**Wheeled measurement robot with a sensor mast**

**Who needs it, and why**
- Contractors and survey crews who check new rooms for flat, plumb and correctly spaced walls.
- Hand measuring is slow and patchy. The robot drives from station to station and scans at each.
- Crews look after it on site with hand tools.
- 50 a year.

**What it carries**
- One 3D scanner: a bar 616 x 77 x 68 mm, 1.1 kg, that sees from 870 to 2150 mm.
- Scanner mount: four M5 threads on 232 x 24 mm, two 4 mm dowel seats 202 mm apart.
- Scanner supply: 24 V, 1 A, gigabit Ethernet, M12 sockets.

**Size and mass**
- Passes a 700 mm doorway with the scanner turned any way; no longer than 700 mm.
- At most 1400 mm high with the scanner at its lowest.
- At most 40 kg, for two people to lift.

**Aiming**
- Under power: from 45° down to 80° up.
- By hand, once per job: at least 120 mm of height, and a view ahead, back or to one side.
- Scanner tilt known to 0.02°.

**Driving**
- At least 0.8 m/s on the level.
- Crosses 40 mm thresholds.
- Climbs 12° ramps, and stays parked on them without power.
- Turns on the spot.
- Sees obstacles ahead out to 20 m.
- 2.5 hours of station work per charge.

**Safety**
- Emergency stop: at rest within 0.4 m from full speed on a level floor, then held.
- A 40 N sideways push on the raised scanner neither tips nor bends it.
- Can be pushed away with a flat battery.

**Surroundings and service**
- Plaster dust, damp floors, splashes from above, 5 to 35 °C.
- A wheel or the measuring head comes off without opening the body.

---

**What the rooms ask of it**

The brief allows 40 kg. My mass budget is 33.2 kg, but the parts added up come to nearer 36 kg, so I work the loads at 36 kg: 353 N, or 88 N on each wheel. For a wheel dropping off a threshold I allow five times that, 440 N. A 12° ramp pulls back with 353 x sin 12° = 73 N.

The threshold decides the running gear. Two driven wheels with castors would turn easily, but a castor under 80 mm diameter cannot roll up a 40 mm edge, and larger ones need room to swing. Steered wheels need more actuators. I take four driven 170 mm wheels and steer by skidding. At a 40 mm edge, with friction of 0.7, the rear pair pushes with 124 N. The front pair then needs 84 N of grip on 198 N of contact force, a friction of 0.43.

Skidding costs torque. If a friction of 0.9 acted wholly sideways, a turn on the spot would ask 0.9 x 88 N x 215/242 x 0.085 m = 6.0 N m of each wheel. The ramp asks only 1.6 N m.

**Wheels that hold still without power**

Geared motors in the body would need chains out to moving wheels and would fill the battery's room. I put direct-drive motors in the hubs: 6.5 N m rated, 12 N m peak, 0.4 N m/A. The 6.0 N m turn takes 15 A, within the driver's 20 A. At 1 m/s the wheel turns at 112 rpm, and the motor gives its rated torque up to 290 rpm.

A direct drive rolls away when it is switched off. Two spring-applied 6 N m brakes therefore sit behind the front left and rear right wheels. This diagonal pair bears half the weight whichever way the floor slopes. It holds 2 x 6/0.085 = 141 N against the ramp's 73 N. A latching lever on each opens it for pushing, and a switch at the lever then keeps the drives off.

The axle stands still and is hollow, with the motor cable inside. The cable's plug is 13.5 mm across and passes the M16 nut, so a wheel comes off from outside. A 6004 and a 6002 bearing sit in the two covers, and 440 N is small against their static ratings of 5.0 and 2.85 kN.

**Keeping four wheels on the floor**

On a rigid frame one wheel would lift on an uneven slab, and its grip would be lost. Each wheel has its own arm, 142 mm long, with a coil-over damper and about 29 mm of wheel travel. The arms swing on two stainless cross shafts that also tie the side plates together. The wheel's middle is 92 mm outside the arm's, so at rest the pivot sees 88 N x 92 mm = 8.1 N m. Where the shaft's 12 mm end enters the plate that is 48 MPa, or 240 MPa in the fivefold knock, even if the clamped sleeve carries nothing. A turn on the spot drags the wheel sideways with 79 N, 160 mm below the pivot, so the stress swings between -27 and 122 MPa. Bar of 420 bought tempered to 700 MPa yields at about 500 MPa and takes both, even if a notch doubles the swing.

**A body that opens from below**

Two 8 mm plates of 6061 carry the pivots, dampers and wheel drivers. A welded frame would need machining after welding to bring the pivots into line; flat plates are laser-cut, then reamed in a jig. The shell, end panels and trays are folded 5052 sheet, which needs no moulds at 50 a year. Foam gaskets, a lidar seal and filtered fan air keep dust out.

The 24 V, 17.5 Ah battery comes down on its own hatch. The drives are limited to 36 A and everything else takes 6 A at most, so the 50 A fuse sees 42 A.

**The mast**

Height is set once per job, so a motorised lift would only add mass aloft. A 35 mm tube slides 150 mm in a 42.4 x 2 mm tube and is clamped by a lever. Two O-rings at its lower end drag in the outer tube, so that the head stays up when the lever is eased. I estimate 60 N of drag against 47 N of weight, which is still to be tested. Greasy or worn rings could let it drop onto a hand, so an index plunger in the collar holds it too: a 4 mm pin springs into a row of holes in the inner tube, one every 15 mm. One hand carries the head while the other pulls the pin, as only the rings hold it then. With slot and holes taken off, a 40 N push on the raised scanner puts about 16 MPa into the inner tube, or 48 MPa at a hole's edge; 6063-T6 yields at about 170 MPa.

With the mast down, and taken as one 42.4 mm tube, its stiffness at the scanner is 3EI/L³ = 16 N/mm. With a 4.1 kg head that gives about 10 Hz, and the springs rock more slowly still, so the robot must stand still and let both settle before it scans.

The head turns by hand in a slit socket, over ±170° with a click every 45°. Endless turning would wind up the cables.

**Tilting the scanner**

The scanner sits 130 mm above the tilt axis. Scanner, cradle, sensor box and block need about 2.1 N m when they lie level with the axis. A counterweight would remove that torque but add mass at the top. A worm drive would let the scanner rock by its backlash, and its motor would stand out to one side. I use a 100:1 strain wave reducer in line with a NEMA 17 motor, rated 5 N m at the output. The motor's 0.25 N m brake holds 25 N m through the reducer. The driver's current limit caps the torque at the shaft at 3 N m, so that a caught finger stalls it. The limit is set with a spring balance, as the reducer's friction varies; whether it still lifts the scanner at 5 °C is to be tested. Two preloaded 6804 bearings carry the shaft in an open yoke.

The tilt sensor, good to 0.01°, sits in the box under the scanner and tilts with it, so it also reads what the reducer and the mast give way.

Three leads cross the axis in a free loop of 220 mm, clamped at both ends. A slip ring would have to pass gigabit Ethernet. Printed nylon clamps hold the leads at the angle that the loop wants.

**How the pieces are made**

- Folded sheet: body, trays and the lead bracket. Large sheets have their cut edges brushed round.
- Milled 6061: arms, yoke, collar, drive housings and sensor box. The yoke's two bores are cut in line, and centre the housings of the tilt bearings.
- Turned: rims, covers, axles, mast foot, spigot and ferrule.
- Sawn 6063 tube: mast and drive covers.
- Rubber: tyres moulded directly onto their rims.
- Bought: motors, brakes, dampers, bearings, reducer, sensors and most electronics.

**Building and servicing**

Side plates go onto the cross shafts, then arms and dampers, floor, electronics, end panels and shell. The wheels follow, then the battery from below and the mast from above. The head is built as a unit. With the mast down it is plugged in above the tube and lowered into its socket. The mast cables have enough slack to lift it out again and unplug it.

**Check against the brief**

- Doorway and length: met, both within 700 mm. The bar sweeps 620 mm as it turns while level, but about 690 mm when tilted flat, so it should be levelled before a doorway. The robot is 540 mm wide over the wheel hubs, and the wheels span 600 mm lengthwise, or 622 mm with the springs fully in.
- Height: met, about 1230 mm at most as the scanner tilts, against 1400 mm.
- Mass: met on paper at about 36 kg; to be weighed. The yoke guard, low sensor and any further brakes come on top, and must stay within the 4 kg left.
- Scanner mount and supply: met, with M5 screws on 232 x 24 mm, dowels 202 mm apart, 1 A from a 3 A converter and Cat 6A.
- Powered aim: ±90° by calculation; to be tested at 5 °C, as the 3 N m limit leaves only 0.9 N m over the scanner's 2.1 N m. If it stalls, a balance spring must carry part of the weight. Near straight down the scanner sees the robot's own deck.
- Hand settings: met, with 150 mm of lift in steps of 15 mm and views ahead, back and to one side. The opposite side lies 10° out of reach, so the robot must turn.
- Tilt to 0.02°: to be tested. The sensor is rated at 0.01°, but must keep that over the whole tilt range.
- Speed: met, 1 m/s against 0.8 m/s.
- Threshold: met by calculation on a clean floor, but not shown on damp dust, as it takes a friction of √(40/130) = 0.55 at all wheels. If they slip, a tyre with more grip has to be found.
- Ramp and turning on the spot: met by calculation; to be tested on dusty floors. The turn's 6.0 N m is near the 6.5 N m rated, but only half the 12 N m peak.
- Parking: missed until a trial on damp dust shows that it holds. The brakes hold 141 N against 73 N if the tyres grip, but the braked pair needs a friction of 73/173 = 0.42, which damp plaster dust may not give. If it slips, the other two wheels need brakes too, about 1.5 kg more. Four brakes of 6 N m could stop the robot at 282/37.6 = 7.5 m/s² on a clean floor, so their torque has to be worked out against tipping.
- Obstacles: range met by a 30 m lidar that looks over the forward 180°. Its window is about 0.34 m above the floor, so how well it sees low obstacles is to be tested. What lies low and near, such as a foot, is missed, as the deck hides it. A second sensor low at the front must stop the robot; its reach, beyond the 0.4 m that a stop may take on damp dust, and its view across the robot's 540 mm have to be worked out.
- Emergency stop: missed until a trial on damp dust shows it. By calculation it takes about 0.17 m of braking at 3 m/s² plus 0.1 m while the brakes close. Only the braked pair stops it, and to keep within 0.4 m it needs a friction of 60/177 = 0.34, which damp plaster dust may not give. If it slides further, brakes on all four wheels are needed here too, and cut that to 60/353 = 0.17.
- Sideways push: met. 40 N at 1.34 m makes 54 N m against 353 N x 0.215 m = 76 N m. The lower tube sees about 27 MPa beside its cable hole, or 81 MPa at the hole's edge, against 170 MPa.
- Flat battery: met, with both brake levers latched open.
- Endurance: 2.5 h at 6 A takes 15 Ah and leaves 2.5 Ah for driving; to be tested.
- Dust, damp, splashes and heat: to be tested. A seal under the mast foot and a hood over the fan's inlet aren't in the model yet, and must be added. I estimate the bay at 10 K over the room, or 45 °C at most, which battery and electronics must be rated for.
- Service from outside: met for wheel and head, with hex keys and a 24 mm spanner.
- 50 a year: these processes suit it, but hours and cost have to be worked out.

Two weak spots remain. Lift and pan have no encoders, so the head is calibrated again after each change. The yoke is open, so fingers must stay away while it moves. With the torque capped and the scanner's weight helping, a finger 50 mm from the axis could still feel (3 + 2.1)/0.05 = 102 N, and more further in; the force is to be measured. Finger safety is therefore missed until a guard closes the gaps. Its shape has to be worked out around the scanner's swing and the free loop of leads.

The model below still lacks the yoke guard, low sensor, mast foot seal and inlet hood, and has brakes on only two wheels. Next come:

1. The yoke guard, low sensor, mast foot seal and inlet hood, without which the robot isn't released.
2. The ramp, threshold and emergency stop tests in damp dust, which also hold up the release.

design.py (build123d, millimetres) builds the pieces and their assembly, and ends with product, the parts list, where each made piece names the folder of its shop programs. Its other words: bodies: what moves as one, the first standing still; joins: how the copies of a body hold; joints: a tree, each at 0 in the pose drawn; stops: copies that meet at the end of a range; loops: pins that close a linkage; couples: gears, screws, belts and cables; followers: pushed along until they touch; rolls: how it runs on the floor; springs: their two ends; cables: drawn only; order: each copy with the way it comes from, and how far; show: about six seconds of the product at work; along: threaded on before the wire is fixed; yearly: how many are made in a year; spec: the ratings, loads, sizes and flows of such a product; drives: what moves each axis; tools: tool points with their payload; unit: two parts of one bought reducer or screw. Part 1 of 5:

FILE: design.py
"""Wheeled building-measurement robot: four sprung hub motors, a mast, and a 3D scanner on a pitch drive."""

import math
from collections import defaultdict
from functools import cache

from build123d import *


# ---------------------------------------------------------------- fasteners and fits
PITCH = {3: 0.5, 4: 0.7, 5: 0.8, 6: 1.0}
CLEARANCE = {3: 3.4, 4: 4.5, 5: 5.5, 6: 6.6}
COUNTERBORE = {4: 8, 5: 10}
CAP_HEAD = {3: (5.5, 2.5), 4: (7, 3), 5: (8.5, 4)}  # ISO 4762: head, key
BUTTON_HEAD = {3: (5.7, 2), 4: (7.6, 2.5), 6: (10.5, 4)}  # ISO 7380: head, key
SUNK_KEY = {3: 2, 4: 2.5, 5: 3, 6: 4}  # ISO 10642
SUNK_HEAD = 2.24  # ISO 10642 head, in diameters
CLINCH_HOLE, CLINCH_BODY = 5.4, 7.9  # self-clinching nut M4
LEAD_IN = 0.5
EDGE_R = 0.5  # brushed onto the cut edges of the body's large sheets
SLIP, TIGHT, BOND = 0.03, 0.02, 0.1  # on the diameter
TUBE_BOND, TUBE_CLAMP = 0.3, 0.2  # play on drawn tube, where it is glued and where it is clamped
DOWEL, DOWEL_SLOT, DOWEL_REACH = 4, 5.5, 4  # ISO 2338: pressed into one piece, it stands out into a hole or a slot of the next
DOWEL_PRESS, DOWEL_SLIP = DOWEL - TIGHT, DOWEL + TIGHT

# ---------------------------------------------------------------- chassis
WHEELBASE, TRACK, WHEEL_D = 430, 484, 170
AXLE_Z = WHEEL_D / 2
FLOOR, SKIRT, DECK = 135, 133, 317
HALF_W, SKIN, DECK_R = 180, 1.5, 22
CREASE_LOW, CREASE_HIGH, TUCK = 178, 215, 4
NOSE, CHIN, TAIL, TAIL_Z = -264, 287, 229, 217
BELLY_FRONT, BELLY_REAR, TAIL_KNEE = -123, 109, 181
FRONT_EDGE = [(NOSE, DECK), (NOSE, CHIN), (BELLY_FRONT, SKIRT)]
REAR_EDGE = [(BELLY_REAR, SKIRT), (TAIL_KNEE, TAIL_Z), (TAIL, TAIL_Z), (TAIL, DECK)]
FRONT_RADII, REAR_RADII = [2], [2, 12.5]  # inside radii of the end panels' bends
UNDER_DECK = DECK - SKIN
PANEL_INSET, PANEL_GAP = 1, 0.4
PANEL_HALF, WELL_Z, WELL_X = 131, 225, 192  # the wheel wells, cut out of the end panels
MOTOR_SOCKET_Y, MOTOR_SOCKET_Z, MOTOR_SOCKET_HOLE = 30, 175, 16.2  # well inboard of the axles, so that each motor cable makes one wide bend
BRAKE_SOCKET_Y = 60
SIDE_IN, SIDE_T = 120, 8
SIDE_OUT, SIDE_Y = SIDE_IN + SIDE_T, SIDE_IN + SIDE_T / 2
SIDE_WINDOWS = [(-202, 280, 48, 38), (-137, 290, 66, 22), (-122, 222, 64, 42), (-70, 270, 44, 40), (12, 266, 76, 32), (86, 270, 24, 40), (143, 290, 62, 22), (116, 224, 52, 36), (197, 256, 26, 40)]  # x, z, length, height; a web stands under each end of the cross-member
WINDOW_R = 8
LINER_T, LINER_LOW, LINER_INSET = 1, 192, 2  # shuts the windows against dust from the wheels
FOAM_T, FOAM_GAP, GASKET_L, GASKET_X = 3, 2, 140, (-150, 148)  # the foam is squeezed by a third
TRAY_T, TRAY_ENDS, WING_HALF, WING_TOP = 2, (-121, 107), 85, 154
TRAY_SCREW_X, SKIRT_SCREW_X, SKIRT_SCREW_Z = 98, 75, 146
BATTERY = (144, 124, 90)
BAY = (156, 170)  # opening in the floor tray
HATCH, HATCH_SCREW, HATCH_SPACER, BATTERY_LIP = (176, 208), (55, 95), 10, 14
STRAP_W, STRAP_FOOT, STRAP_SCREW_Y = 40, 82, 75
MEMBER_ENDS, MEMBER_HALF, MEMBER_T = (-45, 70), 132, 15
MEMBER_Z = UNDER_DECK - MEMBER_T
MEMBER_SCREW_X, MEMBER_SINK = (-33, -3, 28, 58), 5
MEMBER_POCKET = (5, 80, 84, 68, 11)  # x, y, length, width, depth
DECK_SCREW = (60, 60)
LIDAR_X, LIDAR_W, LIDAR_R, LIDAR_TOP, LIDAR_HEAD = -141, 77, 12, 346, 68
LIDAR_PITCH, LIDAR_SCREW, LIDAR_GAP = 60, (47, 50), 3
LIDAR_SEAL_T, LIDAR_SQUEEZE = 2, 0.3  # the seal fills the gap round the lidar
LIDAR_BRACKET, LIDAR_SINK, LIDAR_HOLE = (108, 114, 10), 7, 12
SOCKET_X, SOCKET_Y, SOCKET_HOLE, SOCKET_PLATE = -73, 13, 16.2, (42, 64)
LAMP_X, LAMP_D, LAMP_HOLE = 163, 50, 30.5
GAUGE_X, GAUGE, GAUGE_HOLE = 206, (34, 22), (30, 18)
CONTROL_Z = 272
CONTROLS = {"stop": (88, 16.2), "aerial": (46, 12.2), "charge": (12, 16.2), "power": (-90, 22.2)}  # y and hole in the rear panel
FAN, FAN_T, FAN_FLANGE, FAN_PITCH, FAN_BORE, FAN_HUB, FAN_BLADES = 60, 25, 4, 50, 57, 31, 7
FAN_Y, OUTLET_Z, FILTER, FILTER_T = -36, 225, 64, 6  # the fan blows in along the computer's fins, and the air leaves under the nose

# ---------------------------------------------------------------- electronics
DRIVER, DRIVER_Z, DRIVER_HOLES = (150, 97, 31), 191.5, (138, 85)  # dual wheel driver, on each side plate
DRIVER_PLUG_Y = 98
SHELF_ENDS, SHELF_Z, SHELF_T, SHELF_LIP = (-182, 166), 249, 3, 274
MOUNT_X, MOUNT_Z, MOUNT_H = 112, 264, 15  # rubber mounts
BUSH_AT, SNAP_HOLE, SNAP_BORE = (-112, 4), 20, 17
EAR_T = 2  # screw flange of each module
MODULES = {  # middle on the plate, size of the case, screws from the middle
    "Computer": ((94, -36), (116, 110, 38), [(x, y) for x in (-64, 64) for y in (-40, 40)]),
    "Router": ((112, 72), (76, 42, 24), [(-44, 14), (44, -14)]),
    "Converter 12 V": ((-50, 24), (54, 34, 18), [(-32, 0), (32, 0)]),
    "Converter 24 V": ((-50, 70), (54, 34, 18), [(-32, 0), (32, 0)]),
    "Contactor": ((-118, 66), (36, 36, 30), [(0, -24), (0, 24)]),
    "Distribution block": ((-164, 32), (26, 56, 18), [(0, -34), (0, 34)]),
}
HUNG_EAR_T = 2.5
HUNG = {  # the same for what hangs under the plate, within reach of the battery bay
    "Fuse holder": ([(-135, 28)], (48, 22, 18), [(-30, 0), (30, 0)]),
    "Charge fuse": ([(128, -30)], (40, 16, 16), [(-26, 0), (26, 0)]),
}
BOARD_T, BOARD_HOLE, BOARD_R = 1.6, 3.2, 3
MOTION_AT, MOTION_SIZE, MOTION_HOLES, MOTION_LIFT = (-76, -56), (100, 70), (90, 60), 6
MOTION_PLUGS = {"supply": (-30, 28), "coil": (-16, 28), "regulated": (-2, 28), "head": (15, 28), "stop": (32, 28), "lamp": (43, 12), "serial": (43, -6), "can right": (28, -28), "can left": (12, -28), "rear brake": (-3, -28), "front brake": (-18, -28), "gauge": (-31, -28)}
PITCH_BOARD, PITCH_BOARD_HOLES, PITCH_BOARD_LIFT = (54, 54), (46, 24), 4
PITCH_PLUGS = {"bus": (13.5, 22.5), "encoder": (-13, 22.5), "motor": (14, -22.5), "brake": (1, -22.5), "feedback": (-13, -22.5)}

# ---------------------------------------------------------------- suspension
PIVOT_X, PIVOT_Z, ARM_Y = 95, 160, 150
ARM_L = math.hypot(WHEELBASE / 2 - PIVOT_X, PIVOT_Z - AXLE_Z)
ARM_SLOPE = math.degrees(math.atan2(PIVOT_Z - AXLE_Z, WHEELBASE / 2 - PIVOT_X))
ARM_H, ARM_T = 36, 28
ARM_POCKET = (64, 80, 22, 9)  # middle, length, width, depth
LUG, LUG_R, LUG_T, LUG_FOOT, LUG_BORE = (70, 29), 9, 10, 17, 10
DROOP, BUMP = 3.5, 10  # degrees
SHAFT_D, SHAFT_END, PIVOT_D, BUSH_D, BUSH_L, PIVOT_FLANGE = 18, 12, 16, 18, 12, 30
PIVOT_IN, PIVOT_OUT = ARM_Y - ARM_T / 2 - 1, ARM_Y + ARM_T / 2 + 1.2
DAMPER_TOP, DAMPER_D, DAMPER_BORE, DAMPER_ROD, EYE_T, EYE_PIN = (150, 256), 18, 14, 6, 10, 8
DAMPER_SEAT, DAMPER_TUBE, SEAT_D = 18, 44, 30  # heights over the lower eye
EYE_R, REBOUND_T = 6.7, 2  # the spring collar's thread passes over the upper eye
SPRING_WIRE, SPRING_OD, SPRING_COILS, SPRING_FITTED, SPRING_FREE = 3.5, 28, 7, 58, 64
BRACKET, BRACKET_PITCH, BRACKET_SINK = (44, 18, ARM_Y - EYE_T / 2 - SIDE_OUT), 28, 5
CARRIER_D, CARRIER_SPIGOT = 36, 22
SUPPORT_D, SUPPORT_T = 22, 1.5  # hardened washer between the axle's shoulder and the carrier, DIN 988
TORQUE_T, TORQUE_REACH, TORQUE_D = 3, 26, 34

# ---------------------------------------------------------------- hub motor; z runs outward from the wheel's middle
TYRE_W, TYRE_SHOULDER = 48, 81
TREAD_GROOVES, TREAD_W, TREAD_DEPTH = 18, 5, 4  # from each side to the crown, staggered
RIM_D, RIM_BORE, RIM_HALF = 132, 112, 20
RIM_LAND = 3  # each edge of the rim stays bare, and centres it in the tyre's mould
COVER_D, COVER_FACE, COVER_SCREW_R, COVER_SCREWS = 138, 25, 60, 6
DOME_FOOT, DOME_STEP, DOME_D, DOME_TOP, DISC_D, DISC_T = 102, 2, 88, 28, 82, 1
COVER_IN, COVER_PLAY, RIB, RIB_DEPTH, RIB_SPAN = 17.5, 0.12, 5, 5, (26, 51)
OUTER_BEARING, INNER_BEARING, SEAL = (15, 32, 9), (20, 42, 12), (20, 35, 7)  # 6002 and 6004, sealed, play C3; lip seal
OUTER_PRESS, INNER_PRESS = 0.02, 0.025  # the outer rings turn, and are pressed into the covers
AXLE_SLIP, BEARING_FLOAT = 0.01, 0.2  # the inner rings slide onto the axle, g6, between their shoulders
OUTER_BEARING_Z, BOSS_D, BOSS_Z, HUB_D, HUB_END = 14, 40, 13.5, 50, 38
STATOR_D, STATOR_BORE, STACK, SLOTS, POLES, AIR_GAP, END_TURN = 100, 60, 24, 27, 30, 0.5, 4.5
SPIDER_BORE, SPIDER_WEB, SPOKES, SPOKE_R, SPOKE_WINDOW = 17, (-6, 8), 3, 20.5, (10, 66)  # window: width, degrees
KEY_W, KEY_L, KEY_SUNK, KEY_PROUD, KEY_Z = 5, 12, 3, 2.3, 1  # DIN 6885
CLIP_GROOVE, CLIP_SLOT = 16.2, 1.1  # DIN 471 17 x 1
AXLE_D, AXLE_BORE, AXLE_FLATS, AXLE_COLLAR, AXLE_PITCH = 16, 10, 14, 25, 1.5
AXLE_SHOULDER, AXLE_RELIEF, AXLE_RELIEF_D, AXLE_END, WIRE_HOLE, WIRE_Z = -44, (-105, -101), 13.8, -126, 8.1, -12
AXLE_TIP = OUTER_BEARING_Z + OUTER_BEARING[2]
MOTOR_CABLE_D, MOTOR_PLUG_D, MOTOR_PLUG_L, MOTOR_NOSE = 7, 13.5, 34, (10, 12)  # the plug passes carrier, torque washer and axle nut
WHEEL_CLOCK = {"front left": -3, "front right": 22, "rear left": 35, "rear right": 22}

# ---------------------------------------------------------------- holding brakes, in the wheel's frame
BRAKED = ("front left", "rear right")  # a diagonal pair bears half the weight, whichever way the floor slopes
WHEEL_BRAKE_D, WHEEL_BRAKE_FACE, WHEEL_BRAKE_BACK, WHEEL_BRAKE_PCD = 84, -30, -56, 58
BRAKE_DISC_D, BRAKE_DISC_Z, BRAKE_DISC_T, BRAKE_PLAY = 66, -37, 4, 0.2
HUB_SQUARE, HUB_SQUARE_L = 44, 7  # the square on the inner cover's hub drives the brake's disc
BRAKE_FLANGE_D, BRAKE_FLANGE_T = 68, 5
RELEASE_AT, RELEASE_SWING, RELEASE_WIDTH = 55, 30, 10  # degrees, from the arm
RELEASE_ROOT, RELEASE_REACH, RELEASE_Z, RELEASE_T = 34, 70, -44, 3
BRAKE_LEAD_D, BRAKE_LEAD_R, BRAKE_LEAD_AT = 4, 38, 110

# ---------------------------------------------------------------- mast
MAST_D, MAST_WALL = 42.4, 2
MAST_BORE = MAST_D - 2 * MAST_WALL
FOOT_D, FOOT_T, FOOT_FLARE, FOOT_BOSS, FOOT_H, FOOT_PCD = 104, 7, 68, 54, 45, 84
FOOT_PILOT, FOOT_PIN_Z = 30, 28
ENTRY_Z, ENTRY_SLOPE = 395, 30
ENTRY_D, ENTRY_Y, LEAD_D, TILT_LEAD_D = 22, 3.2, 5, 3  # the hole passes an M12 plug beside the other lead
COLLAR_Z, COLLAR_H, COLLAR_D, COLLAR_STEP, SLIT = 687, 60, 50, 34, 1.5
CLAMP_LUG, CLAMP_Y, CLAMP_Z, MAST_KEY_Z = (28, 35), 28.5, (17, 50), 47
RELIEF_D, RELIEF_TOP = 36.5, 40  # the lower clamp stays clear of the sliding tube
INNER_D, INNER_WALL, INNER_Z, FERRULE_L, LIFT, KEY_SLOT = 35, 2.5, 480, 60, 150, 5.2
GUIDE_H, GUIDE_PLUG, GUIDE_BORE, GUIDE_SCREW_Z = 22, 16, 21, 8
DRAG_RING, DRAG_GROOVE, DRAG_Z = (32, 3.5), (32.7, 4.8), (-15, -7)  # two O-rings drag with about 60 N, more than the 47 N that slide
FLANGE_T, BUFFER_T = 2, 3
LATCH_D, LATCH_REACH, LATCH_HOLE, LATCH_STEP, LATCH_AT = 8, 5.7, 4.3, 15, -45  # an index plunger holds the head if the drag rings slip; its 4 mm pin ends inside the tube's wall, clear of the cables
COLLAR_TOP = COLLAR_Z + COLLAR_H
PAN_Z, PAN_FLANGE, SOCKET_D, SOCKET_H = 1012, 7, 56, 22
PAN_D, PAN_L, PAN_PLUG, CABLE_BORE, PAN_RANGE = 32, 60, 40, 22, 170
PAN_FUNNEL = 2  # leads the head's connectors up into the socket
PAN_GROOVE, PAN_KEEPER_Z = (26, 4.4), -32  # a screw that stays tight stands in this groove, and keeps the head on
PAN_CLAMP, PAN_CLAMP_Z, PAN_CROSS_SLIT = (22, 8), -10.5, -18.5  # x and y of the clamp screw's seat
PAN_PIN_L, PAN_PIN_OUT, PAN_PIN_R, PAN_SLOT, PAN_SLOT_DEPTH, SOCKET_PCD = 16, 3, 23, 4.4, 3.5, 46
DETENTS, DETENT_D, DETENT_DEPTH, DETENT_Z = 8, 2.5, 1.5, -10  # the pan clicks in every 45 degrees
PLUNGER_L, PLUNGER_BALL, PLUNGER_STROKE, PLUNGER_SET = 12, 3, 0.9, 0.05  # ball plunger M5

# ---------------------------------------------------------------- head; x along the pitch axis, z up from it
PITCH_Z, PITCH_RANGE, RATIO = 1064, 90, 100
CASE, CASE_R, CASE_WALL, CASE_LEFT, CASE_RIGHT = 60, 3, 2, -91, 180
CHEEK_IN, CHEEK_OUT, YOKE_TOP, YOKE_BOTTOM, GUSSET, CHEEK_ROOT = 34, 43, -39, -49, 57, 9.5
CHEEK_R, YOKE_BORE, CORNER, POCKET_R, SOCKET_SINK, BORE_FLARE = 37.5, 40, 23, 5.5, 4, 2
CASE_SCREWS = [(-CORNER, -CORNER), (-CORNER, CORNER), (CORNER, CORNER)]  # y, z; the fourth corner is the cable way
CASE_DOWEL = (-25, 0)  # clocks the reducer housing
CABLE_WAY, CABLE_WAY_D, BUSH_HOLE, ENCODER_WAY, MOTOR_WAY = (CORNER, -CORNER), 8.5, 10, 6.1, 9.6
STOP_Z, STOP_CORE, STOP_D, STOP_L = -33, 8, 11, 12
PITCH_BEARING, BEARING_X, BEARING_LIP = (20, 32, 7), 36, 28  # 6804-2RS, sealed bearing
BEARING_SEAT = PITCH_BEARING[1] - TIGHT
FLEX_X, SPLINE_X, REDUCER_END, REDUCER_PILOT = 53, 71.5, 85, 54
SPLINE_D, SPLINE_W, SPLINE_PCD, FLEX_BOSS, FLEX_BORE, FLEX_PCD, FLEX_FLOOR, TEETH_D = 50, 6, 44, 23, 11, 17, 3, 35.6  # strain wave set, size 14
WAVE_HUB, WAVE_L, CUP_ROOM = 14.6, 10, 38
GREASE_X = 54
MOTOR_FLANGE, MOTOR_X, MOTOR_RECESS = 90, 96, 3
NEMA, NEMA_PITCH, NEMA_PILOT, NEMA_SHAFT, NEMA_L, BRAKE_L, FEEDBACK_L = 42.3, 31, 22, 5, 34, 16, 7  # NEMA 17
LEFT_FLANGE, LEFT_FACE, CAP_T, CAP_SPIGOT = 46, 55, 2, 6
LEFT_SCREW_X = (LEFT_FLANGE + LEFT_FACE) / 2
ENCODER_D, ENCODER_L, ENCODER_GAP, ENCODER_STUB, ENCODER_TABS = 38, 22, 5, 8, [(10, 22), (-10, -22)]
NUT_D, NUT_L, NUT_THREAD, NUT_RELIEF_D, NUT_PINS = 23.5, 10, 16, 14.4, 19.8
SHAFT_FLAT, SHAFT_SCREW_X = 6, 20
BLOCK, BLOCK_R, BLOCK_LOW, BLOCK_FLANGE, BLOCK_NECK, BLOCK_TOP = (67, 32), 2, -7, (84, 50), 38.5, 50
BLOCK_POCKET, BLOCK_FLOOR, BLOCK_SCREW = (58, 24), 11, (36, 19)
REBATE_X, REBATE_DEPTH, REBATE_SLOPE, REBATE_R = 25, 2.5, 20, 10  # the block clears the cable bush all the way to the rubber stop
KEEPER_X, KEEPER_Z = 17, 18.5  # two bright screws stand over the heads of the shaft screws, and keep them in
LEAD_CLAMP, LEAD_CLAMP_T, LEAD_SCREW_X, LEAD_GRIP = (32, 9), 5.5, 12.5, 0.3  # one on the yoke, one on the sensor box
CLAMPED_LEADS = {"data": (-4.5, LEAD_D), "tilt": (0, TILT_LEAD_D), "power": (4.5, LEAD_D)}  # place across the clamp, and size
YOKE_CLAMP, LEAD_SKEW = (9, -25), 20  # x and y; the leads leave the yoke backward and to the right
BOX_CLAMP, LEAD_SLOPE = (-10, -71, 48), 45  # they leave the sensor box backward and downward
LEAD_BRACKET_W, LEAD_BRACKET_T, LEAD_PAD, LEAD_SHELF_Z, LEAD_FOOT_Z, LEAD_FOOT_SCREW = 36, 3, 10, 55, 71, (9, 65)
BOX = (212, 70, 36)
BOX_POCKET, BOX_FLOOR, BOX_SCREW = (192, 64), 4, (101, 25)
BOX_HOLE, BOX_HOLE_Z = 11, 27.5  # in the back wall; it passes the tilt sensor's M8 plug
PORT_X, PORT_Z, PORT_D, PORT_COVER, PORT_SCREW_Z = -73, 10, 8, (20, 23), 18.5
TILT_X, TILT, TILT_SCREW = -66, (36, 28, 22), 22
CRADLE, CRADLE_SCREW = (248, 70, 12), (116, 12)
CRADLE_POCKET, CRADLE_SINK = (184, 56, 8), 5
SCANNER_L, SCANNER_W, SCANNER_H, BASELINE = 616, 77, 68, 550
SCANNER_BODY, SCANNER_R, SCANNER_CAP, SCANNER_BULGE = (66, 64), 14, 20, (116, 50)
SCANNER_BLEND = 6  # on top of the bulge
SCANNER_DOME, SCANNER_TONGUE, SCANNER_PANEL, SCANNER_PANEL_Z = 7, (25, 36), (68, 15), -4
SCANNER_PLUG_X, SCANNER_PLUG_Z = (-14, 14), -21
SCANNER_Z = BLOCK_TOP + BOX[2] + CRADLE[2] + SCANNER_BODY[1] / 2

X, Y, Z = Vector(1, 0, 0), Vector(0, 1, 0), Vector(0, 0, 1)
UP, DOWN = (Align.CENTER, Align.CENTER, Align.MIN), (Align.CENTER, Align.CENTER, Align.MAX)
SIGNS = (-1, 1)


# ---------------------------------------------------------------- drawing aids
def at(point, z=Z, x=None):
    """A place whose z points out of the face that it lies on."""
    return Location(Plane(Vector(point), x_dir=x, z_dir=z))


def polar(r, degrees):
    return r * math.cos(math.radians(degrees)), r * math.sin(math.radians(degrees))


def ring(r, count, z, start=0, way=Z):
    return [at((*polar(r, start + 360 * k / count), z), way) for k in range(count)]


def grid(half_x, half_y, z, way=Z):
    return [at((i * half_x, j * half_y, z), way) for i in SIGNS for j in SIGNS]


def chamfered(profile):
    """The corners of a closed profile; a corner with a third number is chamfered by it."""
    corners = []
    for k, (r, z, *size) in enumerate(profile):
        for other in (profile[k - 1], profile[(k + 1) % len(profile)]) if size else ():
            share = size[0] / math.dist((r, z), other[:2])
            corners.append((r + (other[0] - r) * share, z + (other[1] - z) * share))
        if not size:
            corners.append((r, z))
    return corners


def half_section(profile):
    """The sketch of a turned piece, from (radius, z) corners."""
    with BuildSketch(Plane.XZ) as half:
        with BuildLine():
            Polyline(chamfered(profile), close=True)
        make_face()
    return half.sketch


def beside(line, gap):
    """The polyline that runs gap to the left of a polyline."""
    normals = [Z.cross(Vector(b) - Vector(a)).normalized() for a, b in zip(line, line[1:])]
    mitres = [(a + b) / (1 + a.dot(b)) for a, b in zip([normals[0], *normals], [*normals, normals[-1]])]
    return [(u + gap * m.X, v + gap * m.Y) for (u, v), m in zip(line, mitres)]


def turns_left(line):
    return [(Vector(b) - Vector(a)).cross(Vector(c) - Vector(b)).Z > 0 for a, b, c in zip(line, line[1:], line[2:])]


def level(a, b, z):
    """The point of the line through a and b at height z."""
    return a[0] + (b[0] - a[0]) * (z - a[1]) / (b[1] - a[1]), z


def folded(plane, line, t, radii):
    """The section of a folded sheet: the metal lies left of the line, and radii are those inside the bends."""
    other, left = beside(line, t), turns_left(line)
    with BuildSketch(plane) as section:
        with BuildLine():
            FilletPolyline(line, radius=[r + t * k for r, k in zip(radii, left)])
            FilletPolyline(other, radius=[r + t * (not k) for r, k in zip(radii, left)])
            Line(line[0], other[0])
            Line(line[-1], other[-1])
        make_face()
    return section.sketch


def round_edges(sheet, t):
    """Rounds a sheet's cut edges on both its faces; corners, which run through its thickness t."""
    normals = defaultdict(list)
    for face in sheet.faces():
        for edge in face.edges():
            normals[edge].append(face.normal_at(edge @ 0.5))
    fillet([edge for edge, (a, b) in normals.items() if a.get_angle(b) > 45 and abs(edge.length - t) > 0.01], EDGE_R)


def drilled(places, d, depth):
    with Locations(*places):
        Cylinder(d / 2, depth, align=DOWN, mode=Mode.SUBTRACT)


def tapped(places, m, depth):
    """A blind thread, with its tapping hole two pitches deeper."""
    drilled(places, m, depth)
    drilled(places, m - PITCH[m], depth + 2 * PITCH[m])


def counterbored(places, m, sink, depth):
    drilled(places, CLEARANCE[m], depth)
    drilled(places, COUNTERBORE[m], sink)


def mouth(places, d, size):
    """A 45 degree lead-in or countersink on a hole of diameter d."""
    with Locations(*places):
        Cone(d / 2, d / 2 + size, size, align=DOWN, mode=Mode.SUBTRACT)


def countersunk(places, m, depth):
    drilled(places, CLEARANCE[m], depth)
    mouth(places, CLEARANCE[m], (SUNK_HEAD * m - CLEARANCE[m]) / 2)


def rounded(width, height, r, plane=Plane.XY, middle=(0, 0)):
    with BuildSketch(plane) as face:
        with Locations(middle):
            RectangleRounded(width, height, r)
    return face.sketch


def dowel_slot(place):
    """The slot, along the place's x, for a dowel that only clocks."""
    with BuildSketch(Plane(place)) as slot:
        SlotOverall(DOWEL_SLOT, DOWEL_SLIP)
    return slot.sketch


def dowel_seats(places, depth):
    """A hole for the first dowel of a pair, and a slot for the second."""
    drilled(places[:1], DOWEL_SLIP, depth)
    extrude(dowel_slot(places[1]), amount=-depth, mode=Mode.SUBTRACT)


def in_line(half, z, way=Z):
    return [at((s * half, 0, z), way, X) for s in SIGNS]


def hexagon(across_flats, z):
    with BuildSketch(Plane.XY.offset(z)) as face:
        RegularPolygon(across_flats / 2, 6, major_radius=False)
    return face.sketch


def shifted(places, distance):
    """The same places, moved along their own z."""
    return [p * Pos(0, 0, distance) for p in places]


# ---------------------------------------------------------------- shell and frame
SKIRT_Y, FRAME_Z = HALF_W - TUCK, FLOOR + TRAY_T
SHELL_SIDE = [(SKIRT_Y, SKIRT), (SKIRT_Y, CREASE_LOW), (HALF_W, CREASE_HIGH), (HALF_W, DECK)]
CREASE_R = 2
SHELL_FOLD = (Plane.YZ, SHELL_SIDE + [(-y, z) for y, z in SHELL_SIDE[::-1]], SKIN, [CREASE_R, CREASE_R, DECK_R - SKIN, DECK_R - SKIN, CREASE_R, CREASE_R])
FRONT_LINE, REAR_LINE = beside(FRONT_EDGE, PANEL_INSET), beside(REAR_EDGE, PANEL_INSET)
PANEL_TOP, PANEL_LOW = UNDER_DECK - PANEL_GAP, FLOOR + 1
FRONT_FOLD = (Plane.XZ, [(FRONT_LINE[0][0], PANEL_TOP), FRONT_LINE[1], level(*FRONT_LINE[1:], PANEL_LOW)], SKIN, FRONT_RADII)
REAR_FOLD = (Plane.XZ, [level(*REAR_LINE[:2], PANEL_LOW), *REAR_LINE[1:3], (REAR_LINE[3][0], PANEL_TOP)], SKIN, REAR_RADII)
WING_Y = SKIRT_Y - SKIN
TRAY_FOLD = (Plane.YZ, [(-WING_Y, WING_TOP), (-WING_Y, FLOOR), (WING_Y, FLOOR), (WING_Y, WING_TOP)], TRAY_T, [TRAY_T] * 2)
HATCH_TOP, LIP_X = FLOOR - FOAM_GAP, BATTERY[0] / 2 + 2 * TRAY_T
HATCH_Z = HATCH_TOP - TRAY_T
BATTERY_TRAY_FOLD = (Plane.XZ, [(-LIP_X, FLOOR + BATTERY_LIP), (-LIP_X, HATCH_TOP), (LIP_X, HATCH_TOP), (LIP_X, FLOOR + BATTERY_LIP)], TRAY_T, [TRAY_T] * 2)
BATTERY_TOP = FLOOR + BATTERY[2]
STRAP_SIDE = [(-STRAP_FOOT, FLOOR), (-BATTERY[1] / 2 - 0.5, FLOOR), (-BATTERY[1] / 2 - 0.5, BATTERY_TOP + FOAM_GAP)]
STRAP_FOLD = (Plane.YZ, STRAP_SIDE + [(-y, z) for y, z in STRAP_SIDE[::-1]], TRAY_T, [TRAY_T] * 4)
SHELF_Y, SHELF_UNDER = SIDE_IN - MOUNT_H, SHELF_Z - SHELF_T
SHELF_FOLD = (Plane.YZ, [(-SHELF_Y, SHELF_LIP), (-SHELF_Y, SHELF_UNDER), (SHELF_Y, SHELF_UNDER), (SHELF_Y, SHELF_LIP)], SHELF_T, [4] * 2)


def on_panel(a, b, z, y):
    """The place at height z on the outside of the end panel's face from a to b; its x runs along the face."""
    along = Vector(b[0] - a[0], 0, b[1] - a[1]).normalized()
    return at((level(a, b, z)[0], y, z), Y.cross(along), along)


def panel_screws(y):
    """Front and rear panel's screws into one side plate"""
    front = [on_panel(*FRONT_LINE[:2], 301, y), on_panel(*FRONT_LINE[1:], 240, y), on_panel(*FRONT_LINE[1:], 160, y)]
    rear = [on_panel(*REAR_LINE[:2], 160, y), on_panel(*REAR_LINE[2:], 245, y), on_panel(*REAR_LINE[2:], 298, y)]
    return front, rear


FRONT_SCREWS, REAR_SCREWS = ([p for s in SIGNS for p in panel_screws(s * SIDE_Y)[k]] for k in (0, 1))
FRONT_SOCKETS = [on_panel(*FRONT_LINE[1:], MOTOR_SOCKET_Z, s * MOTOR_SOCKET_Y) for s in SIGNS]
REAR_SOCKETS = [on_panel(*REAR_LINE[:2], MOTOR_SOCKET_Z, s * MOTOR_SOCKET_Y) for s in SIGNS]
BRAKE_SOCKET_AT = dict(zip(BRAKED, (on_panel(*FRONT_LINE[1:], MOTOR_SOCKET_Z, -BRAKE_SOCKET_Y), on_panel(*REAR_LINE[:2], MOTOR_SOCKET_Z, BRAKE_SOCKET_Y))))
INLET_AT, OUTLET_AT = on_panel(*REAR_LINE[2:], CONTROL_Z, FAN_Y), on_panel(*FRONT_LINE[1:], OUTLET_Z, 0)
CONTROL_AT = {name: on_panel(*REAR_LINE[2:], CONTROL_Z, y) for name, (y, _) in CONTROLS.items()}
SKIRT_SCREWS = [at((i * SKIRT_SCREW_X, s * SKIRT_Y, SKIRT_SCREW_Z), s * Y) for s in SIGNS for i in SIGNS]
DECK_SCREWS = [at((DECK_SCREW[0], s * DECK_SCREW[1], DECK)) for s in SIGNS]
LIDAR_DECK_SCREWS = [Pos(LIDAR_X, 0, 0) * p for p in grid(*LIDAR_SCREW, DECK)]
SOCKETS = [at((SOCKET_X, s * SOCKET_Y, DECK)) for s in SIGNS]
TRAY_SCREWS = grid(TRAY_SCREW_X, SIDE_Y, FLOOR, -Z)
HATCH_SCREWS, HATCH_NUTS = grid(*HATCH_SCREW, HATCH_Z, -Z), grid(*HATCH_SCREW, FRAME_Z)
STRAP_SCREWS, STRAP_NUTS = ([at((0, s * STRAP_SCREW_Y, z), way) for s in SIGNS] for z, way in ((HATCH_Z, -Z), (FRAME_Z, Z)))
MOUNT_HOLES = [at((i * MOUNT_X, s * SHELF_Y, MOUNT_Z), s * Y) for s in SIGNS for i in SIGNS]
MODULE_HOLES = {name: [at((x + i, y + j, SHELF_Z)) for i, j in screws] for name, ((x, y), _, screws) in MODULES.items()}
HUNG_HOLES = [at((x + i, y + j, SHELF_Z)) for middles, _, screws in HUNG.values() for x, y in middles for i, j in screws]
MOTION_SCREWS = [Pos(*MOTION_AT, 0) * p for p in grid(MOTION_HOLES[0] / 2, MOTION_HOLES[1] / 2, SHELF_Z)]
SHELF_THREADS = sum(MODULE_HOLES.values(), MOTION_SCREWS + HUNG_HOLES)


def round_lidar(gap):
    return rounded(LIDAR_W + 2 * gap, LIDAR_W + 2 * gap, LIDAR_R + gap)


@cache
def make_shell(brushed=True):
    with BuildPart() as shell:
        extrude(folded(*SHELL_FOLD), amount=-NOSE + 10, both=True)
        with BuildSketch(Plane.XZ):
            with BuildLine():
                Polyline(FRONT_EDGE[0], (NOSE, DECK + 1), (TAIL, DECK + 1), REAR_EDGE[-1])
                FilletPolyline(FRONT_EDGE + REAR_EDGE, radius=[8, 2, 2, 10, 15])
            make_face()
        extrude(amount=HALF_W + 1, both=True, mode=Mode.INTERSECT)
        if brushed:
            round_edges(shell, SKIN)
        extrude(round_lidar(LIDAR_GAP).moved(Pos(LIDAR_X, 0, DECK)), amount=-SKIN, mode=Mode.SUBTRACT)
        extrude(rounded(*GAUGE_HOLE, 1, Plane.XY.offset(DECK), (GAUGE_X, 0)), amount=-SKIN, mode=Mode.SUBTRACT)
        drilled([at((0, 0, DECK))], FOOT_PILOT + 2, SKIN)
        drilled(ring(FOOT_PCD / 2, 4, DECK, 45), CLEARANCE[6] + 0.4, SKIN)
        drilled([at((LAMP_X, 0, DECK))], LAMP_HOLE, SKIN)
        drilled(SOCKETS, SOCKET_HOLE, SKIN)
        drilled(DECK_SCREWS + LIDAR_DECK_SCREWS, CLEARANCE[4], SKIN)
        drilled(SKIRT_SCREWS, CLEARANCE[5], SKIN)  # wide, as they lie across bends
    return shell.part


def shell_room():
    """The room across the shell that an end panel fills."""
    inset = SKIN + PANEL_GAP
    with BuildSketch(Plane.YZ) as room:
        with Locations((0, DECK - inset)):
            RectangleRounded(2 * (HALF_W - inset), DECK, DECK_R - inset, align=(Align.CENTER, Align.MAX))
    return room.sketch


def vent_screws(vent):
    return [vent * place for place in grid(FAN_PITCH / 2, FAN_PITCH / 2, 0)]


@cache
def make_front_panel(brushed=True):
    with BuildPart() as panel:
        extrude(folded(*FRONT_FOLD), amount=HALF_W, both=True)
        extrude(shell_room(), amount=NOSE - 1, mode=Mode.INTERSECT)
        with Locations(*[on_panel(*FRONT_LINE[1:], WELL_Z, s * (PANEL_HALF + 30)) for s in SIGNS]):
            Box(DECK, 60, 10, align=(Align.MIN, Align.CENTER, Align.CENTER), mode=Mode.SUBTRACT)
        if brushed:
            round_edges(panel, SKIN)
        drilled(FRONT_SCREWS, CLEARANCE[5], SKIN)
        drilled(FRONT_SOCKETS, MOTOR_SOCKET_HOLE, SKIN)
        drilled([BRAKE_SOCKET_AT[BRAKED[0]]], SOCKET_HOLE, SKIN)
        drilled([OUTLET_AT], FAN_BORE, SKIN)
        drilled(vent_screws(OUTLET_AT), CLEARANCE[4], SKIN)
    return panel.part


@cache
def make_rear_panel(brushed=True):
    with BuildPart() as panel:
        extrude(folded(*REAR_FOLD), amount=HALF_W, both=True)
        extrude(shell_room(), amount=TAIL + 1, mode=Mode.INTERSECT)
        with Locations(*[(WELL_X, s * (PANEL_HALF + 30), TAIL_Z) for s in SIGNS]):
            Box(WELL_X, 60, DECK, align=(Align.MAX, Align.CENTER, Align.CENTER), mode=Mode.SUBTRACT)
        if brushed:
            round_edges(panel, SKIN)
        drilled(REAR_SCREWS, CLEARANCE[5], SKIN)
        drilled(REAR_SOCKETS, MOTOR_SOCKET_HOLE, SKIN)
        drilled([BRAKE_SOCKET_AT[BRAKED[1]]], SOCKET_HOLE, SKIN)
        drilled([INLET_AT], FAN_BORE, SKIN)
        drilled(vent_screws(INLET_AT), CLEARANCE[4], SKIN)
        for name, (_, hole) in CONTROLS.items():
            drilled([CONTROL_AT[name]], hole, SKIN)
    return panel.part


SIDE_TOP = UNDER_DECK - FOAM_GAP
SIDE_PIVOTS = [at((i * PIVOT_X, SIDE_T / 2, PIVOT_Z), Y) for i in SIGNS]
SIDE_BRACKET_HOLES = [at((i * DAMPER_TOP[0] + j * BRACKET_PITCH / 2, SIDE_T / 2, DAMPER_TOP[1]), Y) for i in SIGNS for j in SIGNS]
SIDE_DRIVER_HOLES = [at((i * DRIVER_HOLES[0] / 2, SIDE_T / 2, DRIVER_Z + j * DRIVER_HOLES[1] / 2), Y) for i in SIGNS for j in SIGNS]
SIDE_MOUNT_HOLES = [at((i * MOUNT_X, SIDE_T / 2, MOUNT_Z), Y) for i in SIGNS]
SIDE_EDGE_HOLES = shifted(sum(panel_screws(0), []), -SKIN) + [at((x, 0, MEMBER_Z)) for x in MEMBER_SCREW_X] + [at((i * TRAY_SCREW_X, 0, FRAME_Z), -Z) for i in SIGNS]
SIDE_THREAD = 12


def side_plate_outline():
    front, rear = beside(FRONT_LINE, SKIN), beside(REAR_LINE, SKIN)
    with BuildSketch(Plane.XZ) as outline:
        with BuildLine():
            corners = [(front[0][0], SIDE_TOP), front[1], level(*front[1:], FRAME_Z), level(*rear[:2], FRAME_Z), *rear[1:3], (rear[3][0], SIDE_TOP)]
            FilletPolyline(corners, radius=[4, 8, 4, 4, 2, 14, 4], close=True)
        make_face()
        with Locations((sum(MEMBER_ENDS) / 2, MEMBER_Z)):  # seat of the cross-member
            Rectangle(MEMBER_ENDS[1] - MEMBER_ENDS[0] + 1, MEMBER_T, align=(Align.CENTER, Align.MIN), mode=Mode.SUBTRACT)
        for x, z, length, height in SIDE_WINDOWS:
            with Locations((x, z)):
                RectangleRounded(length, height, WINDOW_R, mode=Mode.SUBTRACT)
    return outline.sketch


@cache
def make_side_plate():
    with BuildPart() as plate:
        extrude(side_plate_outline(), amount=SIDE_T / 2, both=True)
        drilled(SIDE_PIVOTS, SHAFT_END, SIDE_T)
        drilled(SIDE_BRACKET_HOLES, 5, SIDE_T)
        drilled(SIDE_DRIVER_HOLES, 4, SIDE_T)
        drilled(SIDE_MOUNT_HOLES, CLEARANCE[4], SIDE_T)
        tapped(SIDE_EDGE_HOLES, 4, SIDE_THREAD)
    return plate.part


@cache
def make_side_liner():
    with BuildPart() as liner:
        with BuildSketch(Plane.XZ):
            add(Plane.XZ.to_local_coords(Face(side_plate_outline().face().outer_wire())))
            offset(amount=-LINER_INSET, kind=Kind.INTERSECTION)
            Rectangle(2 * DECK, 2 * LINER_LOW, mode=Mode.SUBTRACT)
            with Locations(*[(i * DAMPER_TOP[0], DAMPER_TOP[1]) for i in SIGNS]):
                RectangleRounded(BRACKET[0] + 2, BRACKET[1] + 2, 5, mode=Mode.SUBTRACT)
            with Locations(*[(i * MOUNT_X, MOUNT_Z) for i in SIGNS]):
                Circle(5, mode=Mode.SUBTRACT)
        extrude(amount=LINER_T / 2, both=True)
    return liner.part


@cache
def make_floor_tray(brushed=True):
    with BuildPart() as tray:
        extrude(folded(*TRAY_FOLD), amount=HALF_W, both=True)
        with BuildSketch() as plan:
            with Locations((sum(TRAY_ENDS) / 2, 0)):
                Rectangle(TRAY_ENDS[1] - TRAY_ENDS[0], 2 * PANEL_HALF)
            Rectangle(2 * WING_HALF, 2 * (HALF_W + 5))
            fillet(plan.vertices(), 3)
            RectangleRounded(*BAY, 2, mode=Mode.SUBTRACT)
        extrude(amount=DECK, mode=Mode.INTERSECT)
        if brushed:
            round_edges(tray, TRAY_T)
        drilled(TRAY_SCREWS, CLEARANCE[4], TRAY_T)
        drilled(HATCH_NUTS + shifted(SKIRT_SCREWS, -SKIN), CLINCH_HOLE, TRAY_T)
    return tray.part


@cache
def make_battery_hatch():
    with BuildPart() as hatch:
        extrude(rounded(*HATCH, 6, Plane.XY.offset(HATCH_Z)), amount=TRAY_T)
        drilled(HATCH_SCREWS + STRAP_SCREWS, CLEARANCE[4], TRAY_T)
    return hatch.part


@cache
def make_hatch_gasket():
    with BuildPart() as gasket:
        extrude(rounded(*HATCH, 6), amount=FOAM_T)
        extrude(rounded(*BAY, 2), amount=FOAM_T, mode=Mode.SUBTRACT)
        drilled(grid(*HATCH_SCREW, FOAM_T), HATCH_SPACER + 0.5, FOAM_T)
    return gasket.part


@cache
def make_battery_tray():
    with BuildPart() as tray:
        extrude(folded(*BATTERY_TRAY_FOLD), amount=STRAP_FOOT, both=True)
        with BuildSketch():
            RectangleRounded(BATTERY[0] - 8, 2 * STRAP_FOOT, 6)
            Rectangle(2 * HALF_W, BATTERY[1])  # the lips that hold the battery fore and aft
        extrude(amount=DECK, mode=Mode.INTERSECT)
        drilled(shifted(STRAP_SCREWS, -TRAY_T), CLEARANCE[4], TRAY_T)
    return tray.part


@cache
def make_battery_strap():
    with BuildPart() as strap:
        extrude(folded(*STRAP_FOLD), amount=STRAP_W / 2, both=True)
        drilled(STRAP_NUTS, CLINCH_HOLE, TRAY_T)
    return strap.part


@cache
def make_battery_pad():
    with BuildPart() as pad:
        extrude(rounded(STRAP_W - 2, BATTERY[1] - 10, 3), amount=FOAM_T)
    return pad.part


@cache
def make_deck_gasket():
    with BuildPart() as gasket:
        extrude(rounded(GASKET_L, SIDE_T, 2), amount=FOAM_T)
    return gasket.part


@cache
def make_electronics_plate():
    with BuildPart() as plate:
        extrude(folded(*SHELF_FOLD).moved(Pos(SHELF_ENDS[0], 0, 0)), amount=SHELF_ENDS[1] - SHELF_ENDS[0], dir=X)
        drilled([at((*BUSH_AT, SHELF_Z))], SNAP_HOLE, SHELF_T)
        drilled(MOUNT_HOLES, CLEARANCE[5], SHELF_T)
        drilled(SHELF_THREADS, 3, SHELF_T)
    return plate.part


MEMBER_SCREWS = [at((x, s * SIDE_Y, MEMBER_T)) for s in SIGNS for x in MEMBER_SCREW_X]
MEMBER_MAST_HOLES = ring(FOOT_PCD / 2, 4, MEMBER_T, 45)
MEMBER_DECK_HOLES = shifted(DECK_SCREWS, MEMBER_T - DECK)


def member_outline():
    return rounded(MEMBER_ENDS[1] - MEMBER_ENDS[0], 2 * MEMBER_HALF, 3, middle=(sum(MEMBER_ENDS) / 2, 0))


def member_pockets():
    x, y, length, width, _ = MEMBER_POCKET
    return [rounded(length, width, WINDOW_R, middle=(x, s * y)) for s in SIGNS]


@cache
def make_cross_member():
    with BuildPart() as member:
        extrude(member_outline(), amount=MEMBER_T)
        for pocket in member_pockets():
            extrude(pocket, amount=MEMBER_POCKET[-1], mode=Mode.SUBTRACT)
        drilled([at((0, 0, MEMBER_T))], FOOT_PILOT, MEMBER_T)
        mouth([at((0, 0, MEMBER_T))], FOOT_PILOT, LEAD_IN)
        drilled(MEMBER_MAST_HOLES, 6, MEMBER_T)
        drilled(MEMBER_DECK_HOLES, 4, MEMBER_T)
        counterbored(MEMBER_SCREWS, 4, MEMBER_SINK, MEMBER_T)
    return member.part


LIDAR_SEAT = UNDER_DECK - LIDAR_SINK


@cache
def make_lidar_bracket():
    length, width, t = LIDAR_BRACKET
    with BuildPart() as bracket:
        extrude(rounded(length, width, 6), amount=-t)
        extrude(rounded(LIDAR_W + 0.4, LIDAR_W + 0.4, LIDAR_R), amount=-LIDAR_SINK, mode=Mode.SUBTRACT)
        drilled(grid(*LIDAR_SCREW, 0), 4, t)
        drilled(grid(LIDAR_PITCH / 2, LIDAR_PITCH / 2, 0), CLEARANCE[3], t)
        drilled([at((0, 0, 0))], LIDAR_HOLE, t)
    return bracket.part


@cache
def make_lidar_seal():
    with BuildPart() as seal:
        extrude(round_lidar(LIDAR_GAP + LIDAR_SQUEEZE), amount=LIDAR_SEAL_T)
        extrude(round_lidar(-LIDAR_SQUEEZE), amount=LIDAR_SEAL_T, mode=Mode.SUBTRACT)
    return seal.part


@cache
def make_connector_plate():
    with BuildPart() as plate:
        extrude(rounded(SOCKET_PLATE[0] - 1, SOCKET_PLATE[1], 5), amount=SKIN)
        drilled([at((0, s * SOCKET_Y, SKIN)) for s in SIGNS], SOCKET_HOLE, SKIN)
    return plate.part


def bare_board(size, holes):
    with BuildPart() as board:
        extrude(rounded(*size, BOARD_R), amount=BOARD_T)
        drilled(grid(holes[0] / 2, holes[1] / 2, BOARD_T), BOARD_HOLE, BOARD_T)
    return board.part


@cache
def make_motion_board():
    return bare_board(MOTION_SIZE, MOTION_HOLES)


@cache
def make_pitch_driver_board():
    return bare_board(PITCH_BOARD, PITCH_BOARD_HOLES)


# ---------------------------------------------------------------- suspension
def turned(profile):
    with BuildPart() as piece:
        revolve(half_section(profile), Axis.Z)
    return piece.part


def lower_eye(bump):
    """x and z of the rear damper's lower eye, with the arm raised by bump degrees."""
    eye = Vector(*LUG).rotate(Axis.Z, bump - ARM_SLOPE)
    return PIVOT_X + eye.X, PIVOT_Z + eye.Y


DAMPER_L = math.dist(lower_eye(0), DAMPER_TOP)
DAMPER_OUT = math.dist(lower_eye(-DROOP), DAMPER_TOP) - DAMPER_L
DAMPER_IN = DAMPER_L - math.dist(lower_eye(BUMP), DAMPER_TOP)
SHAFT_TIP, SHAFT_THREAD = PIVOT_OUT - 1, 16
SHAFT_HALF = [(SHAFT_D / 2, SIDE_IN, LEAD_IN), ((SHAFT_END - SLIP) / 2, SIDE_IN), ((SHAFT_END - SLIP) / 2, SHAFT_TIP, 1), (0, SHAFT_TIP)]
CROSS_SHAFT = [(r, -z, *c) for r, z, *c in SHAFT_HALF[::-1]] + SHAFT_HALF
SLEEVE_FLANGE, SLEEVE_L = PIVOT_IN - SIDE_OUT, PIVOT_OUT - SIDE_OUT
PIVOT_SLEEVE = [(SHAFT_END / 2, 0, LEAD_IN), (PIVOT_FLANGE / 2, 0, LEAD_IN), (PIVOT_FLANGE / 2, SLEEVE_FLANGE, LEAD_IN), ((PIVOT_D - 2 * SLIP) / 2, SLEEVE_FLANGE), ((PIVOT_D - 2 * SLIP) / 2, SLEEVE_L, LEAD_IN), (SHAFT_END / 2, SLEEVE_L)]
CARRIER_FACE = AXLE_SHOULDER - SUPPORT_T
CARRIER_L, CARRIER_IN = TRACK / 2 + CARRIER_FACE - ARM_Y - ARM_T / 2, ARM_T - 0.5
CARRIER_BORE = AXLE_D + SLIP  # the press fit closes it to size
WHEEL_CARRIER = [(CARRIER_BORE / 2, -CARRIER_IN), (CARRIER_SPIGOT / 2 + TIGHT, -CARRIER_IN, 1), (CARRIER_SPIGOT / 2 + TIGHT, 0), (CARRIER_D / 2, 0, LEAD_IN), (CARRIER_D / 2, CARRIER_L, 3), (CARRIER_BORE / 2, CARRIER_L, LEAD_IN)]
BRAKE_SEAT = CARRIER_L + WHEEL_BRAKE_BACK - CARRIER_FACE
BRAKE_GAP = BRAKE_SEAT - BRAKE_FLANGE_T  # between the arm and the flange
BRAKE_CARRIER = [*WHEEL_CARRIER[:4], (CARRIER_D / 2, BRAKE_GAP), (BRAKE_FLANGE_D / 2, BRAKE_GAP, LEAD_IN), (BRAKE_FLANGE_D / 2, BRAKE_SEAT, LEAD_IN), (CARRIER_D / 2, BRAKE_SEAT), *WHEEL_CARRIER[4:]]
BRAKE_SCREWS, BRAKE_ANCHOR = ring(WHEEL_BRAKE_PCD / 2, 3, BRAKE_GAP, 60, -Z), at((TORQUE_REACH, 0, BRAKE_SEAT))

@cache
def make_cross_shaft():
    with BuildPart() as shaft:
        revolve(half_section(CROSS_SHAFT), Axis.Z)
        tapped([at((0, 0, s * SHAFT_TIP), s * Z) for s in SIGNS], 6, SHAFT_THREAD)
    return shaft.part


@cache
def make_pivot_sleeve():
    return turned(PIVOT_SLEEVE)


@cache
def make_wheel_carrier():
    return turned(WHEEL_CARRIER)


@cache
def make_brake_carrier():
    """A wheel carrier with a flange for the brake; a screw into the arm clocks it and takes the brake's torque."""
    with BuildPart() as carrier:
        revolve(half_section(BRAKE_CARRIER), Axis.Z)
        drilled(BRAKE_SCREWS, CLEARANCE[4], BRAKE_FLANGE_T)
        countersunk([BRAKE_ANCHOR], 5, BRAKE_FLANGE_T)
    return carrier.part


def arm_outline(lug):
    with BuildSketch() as outline:
        with Locations((ARM_L / 2, 0)):
            SlotCenterToCenter(ARM_L, ARM_H)
        if lug:
            with BuildLine():
                crown = CenterArc(LUG, LUG_R, 30, 120)
                Polyline(crown @ 1, (LUG[0] - LUG_FOOT, ARM_H / 2), (LUG[0] + LUG_FOOT, ARM_H / 2), crown @ 0)
            make_face()
            fillet([v for v in outline.vertices() if abs(abs(v.X - LUG[0]) - LUG_FOOT) < 0.01], 6)
    return outline.sketch


def arm_pocket():
    middle, length, width, _ = ARM_POCKET
    return rounded(length, width, 8, middle=(middle, 0))


@cache
def make_swing_arm():
    with BuildPart() as arm:
        extrude(arm_outline(lug=False), amount=ARM_T / 2, both=True)
        extrude(arm_outline(lug=True), amount=LUG_T / 2, both=True)
        drilled([at((*LUG, LUG_T / 2))], LUG_BORE, LUG_T)
        for s in SIGNS:
            extrude(arm_pocket().moved(Pos(0, 0, s * ARM_T / 2)), amount=ARM_POCKET[-1], dir=-s * Z, mode=Mode.SUBTRACT)
            for x, d in ((0, BUSH_D), (ARM_L, CARRIER_SPIGOT)):
                drilled([at((x, 0, s * ARM_T / 2), s * Z)], d, ARM_T)
                mouth([at((x, 0, s * ARM_T / 2), s * Z)], d, LEAD_IN)
            tapped([at((ARM_L - TORQUE_REACH, 0, s * ARM_T / 2), s * Z)], 5, 10)
    return arm.part


BRACKET_HOLES = [at((s * BRACKET_PITCH / 2, 0, BRACKET[2])) for s in SIGNS]


@cache
def make_damper_bracket():
    with BuildPart() as bracket:
        extrude(rounded(*BRACKET[:2], 4), amount=BRACKET[2])
        drilled([at((0, 0, BRACKET[2]))], 6, BRACKET[2])
        counterbored(BRACKET_HOLES, 5, BRACKET_SINK, BRACKET[2])
    return bracket.part


@cache
def make_torque_washer():
    with BuildPart() as washer:
        with BuildSketch() as plan:
            Circle(TORQUE_D / 2)
            with Locations((TORQUE_REACH / 2, 0)):
                SlotCenterToCenter(TORQUE_REACH, 14)
            fillet([v for v in plan.vertices() if 0 < v.X < TORQUE_D / 2 and abs(v.Y) > 1], 4)
        extrude(amount=TORQUE_T)
        with BuildSketch():
            Circle(AXLE_D / 2 + 0.15)
            Rectangle(AXLE_FLATS + 0.2, TORQUE_D, mode=Mode.INTERSECT)
        extrude(amount=TORQUE_T, mode=Mode.SUBTRACT)
        drilled([at((TORQUE_REACH, 0, TORQUE_T))], CLEARANCE[5], TORQUE_T)
    return washer.part


def sleeve(bore, outside, length):
    return turned([(bore / 2, 0), (outside / 2, 0), (outside / 2, length), (bore / 2, length)])


@cache
def make_spring():
    return sleeve(SPRING_OD - 2 * SPRING_WIRE, SPRING_OD, SPRING_FITTED)


PISTON_Z = DAMPER_TUBE + 3 + DAMPER_OUT + REBOUND_T


@cache
def make_damper_rod():
    with BuildPart() as rod:
        with BuildSketch(Plane.XZ):  # the fork
            Circle(LUG_R)
            Rectangle(2 * LUG_R, DAMPER_SEAT - 4, align=(Align.CENTER, Align.MIN))
            Circle(EYE_PIN / 2 + 0.02, mode=Mode.SUBTRACT)
        extrude(amount=LUG_T, both=True)
        Box(SEAT_D, LUG_T + 0.3, 2 * (LUG_R + 2), mode=Mode.SUBTRACT)
        seat, r, piston = DAMPER_SEAT, DAMPER_ROD / 2, DAMPER_BORE / 2 - 0.03
        revolve(half_section([(0, seat - 4), (SEAT_D / 2, seat - 4, 1.5), (SEAT_D / 2, seat), (10, seat), (10, seat + 2), (r, seat + 2), (r, PISTON_Z), (piston, PISTON_Z), (piston, PISTON_Z + 8), (0, PISTON_Z + 8)]), Axis.Z)
    return rod.part


@cache
def make_damper_buffer():
    top = DAMPER_TUBE - DAMPER_IN
    return turned([(DAMPER_ROD / 2, DAMPER_SEAT + 2), (8, DAMPER_SEAT + 2), (6, top), (DAMPER_ROD / 2, top)])


@cache
def make_damper_body():
    r, bore, gland, top = DAMPER_D / 2, DAMPER_BORE / 2, DAMPER_ROD / 2 + 0.03, DAMPER_L - 13
    with BuildPart() as body:
        revolve(half_section([(gland, DAMPER_TUBE), (r, DAMPER_TUBE, 1), (r, top, 2), (4, top), (4, DAMPER_L - 5), (0, DAMPER_L - 5), (0, top - 4), (bore, top - 4), (bore, DAMPER_TUBE + 3), (gland, DAMPER_TUBE + 3)]), Axis.Z)
        with Locations(at((0, 0, DAMPER_L), Y)):
            Cylinder(EYE_R, EYE_T - 0.2)
            Cylinder(EYE_PIN / 2 + 0.02, EYE_T, mode=Mode.SUBTRACT)
    return body.part


@cache
def make_damper_collar():
    with BuildPart() as collar:
        Cylinder(SEAT_D / 2, 6, align=UP)
        with PolarLocations(SEAT_D / 2 + 1, 6):
            Cylinder(2, 12, mode=Mode.SUBTRACT)
        Hole(DAMPER_D / 2)
    return collar.part


# ---------------------------------------------------------------- hub motor
INNER_BEARING_END = COVER_IN + INNER_BEARING[2]
SPIDER_LIP = -STACK / 2 - 1.5
AXLE_SEAT, AXLE_BORE_END = (AXLE_D - SLIP) / 2, WIRE_Z + 4.5
AXLE = [(AXLE_BORE / 2, AXLE_END, LEAD_IN), (AXLE_D / 2, AXLE_END, 1), (AXLE_D / 2, AXLE_RELIEF[0]), (AXLE_RELIEF_D / 2, AXLE_RELIEF[0]), (AXLE_RELIEF_D / 2, AXLE_RELIEF[1]), (AXLE_SEAT, AXLE_RELIEF[1]), (AXLE_SEAT, AXLE_SHOULDER),
        ((INNER_BEARING[0] - AXLE_SLIP) / 2, AXLE_SHOULDER, LEAD_IN), ((INNER_BEARING[0] - AXLE_SLIP) / 2, -COVER_IN), (AXLE_COLLAR / 2, -COVER_IN, 0.3), (AXLE_COLLAR / 2, SPIDER_WEB[0], 0.3), ((SPIDER_BORE + TIGHT) / 2, SPIDER_WEB[0]),
        ((SPIDER_BORE + TIGHT) / 2, SPIDER_WEB[1]), (CLIP_GROOVE / 2, SPIDER_WEB[1]), (CLIP_GROOVE / 2, SPIDER_WEB[1] + CLIP_SLOT), ((SPIDER_BORE + TIGHT) / 2, SPIDER_WEB[1] + CLIP_SLOT), ((SPIDER_BORE + TIGHT) / 2, OUTER_BEARING_Z, 0.3),
        ((OUTER_BEARING[0] - AXLE_SLIP) / 2, OUTER_BEARING_Z), ((OUTER_BEARING[0] - AXLE_SLIP) / 2, AXLE_TIP, LEAD_IN), (0, AXLE_TIP), (0, AXLE_BORE_END), (AXLE_BORE / 2, AXLE_BORE_END)]
STATOR_SEAT = (STATOR_BORE - 2 * TIGHT) / 2
STATOR_CARRIER = [(SPIDER_BORE / 2, SPIDER_WEB[0], LEAD_IN), (RIB_SPAN[0], SPIDER_WEB[0]), (RIB_SPAN[0], SPIDER_LIP, 1), (STATOR_BORE / 2 + 2, SPIDER_LIP), (STATOR_BORE / 2 + 2, -STACK / 2), (STATOR_SEAT, -STACK / 2), (STATOR_SEAT, SPIDER_WEB[1], LEAD_IN), (SPIDER_BORE / 2, SPIDER_WEB[1])]
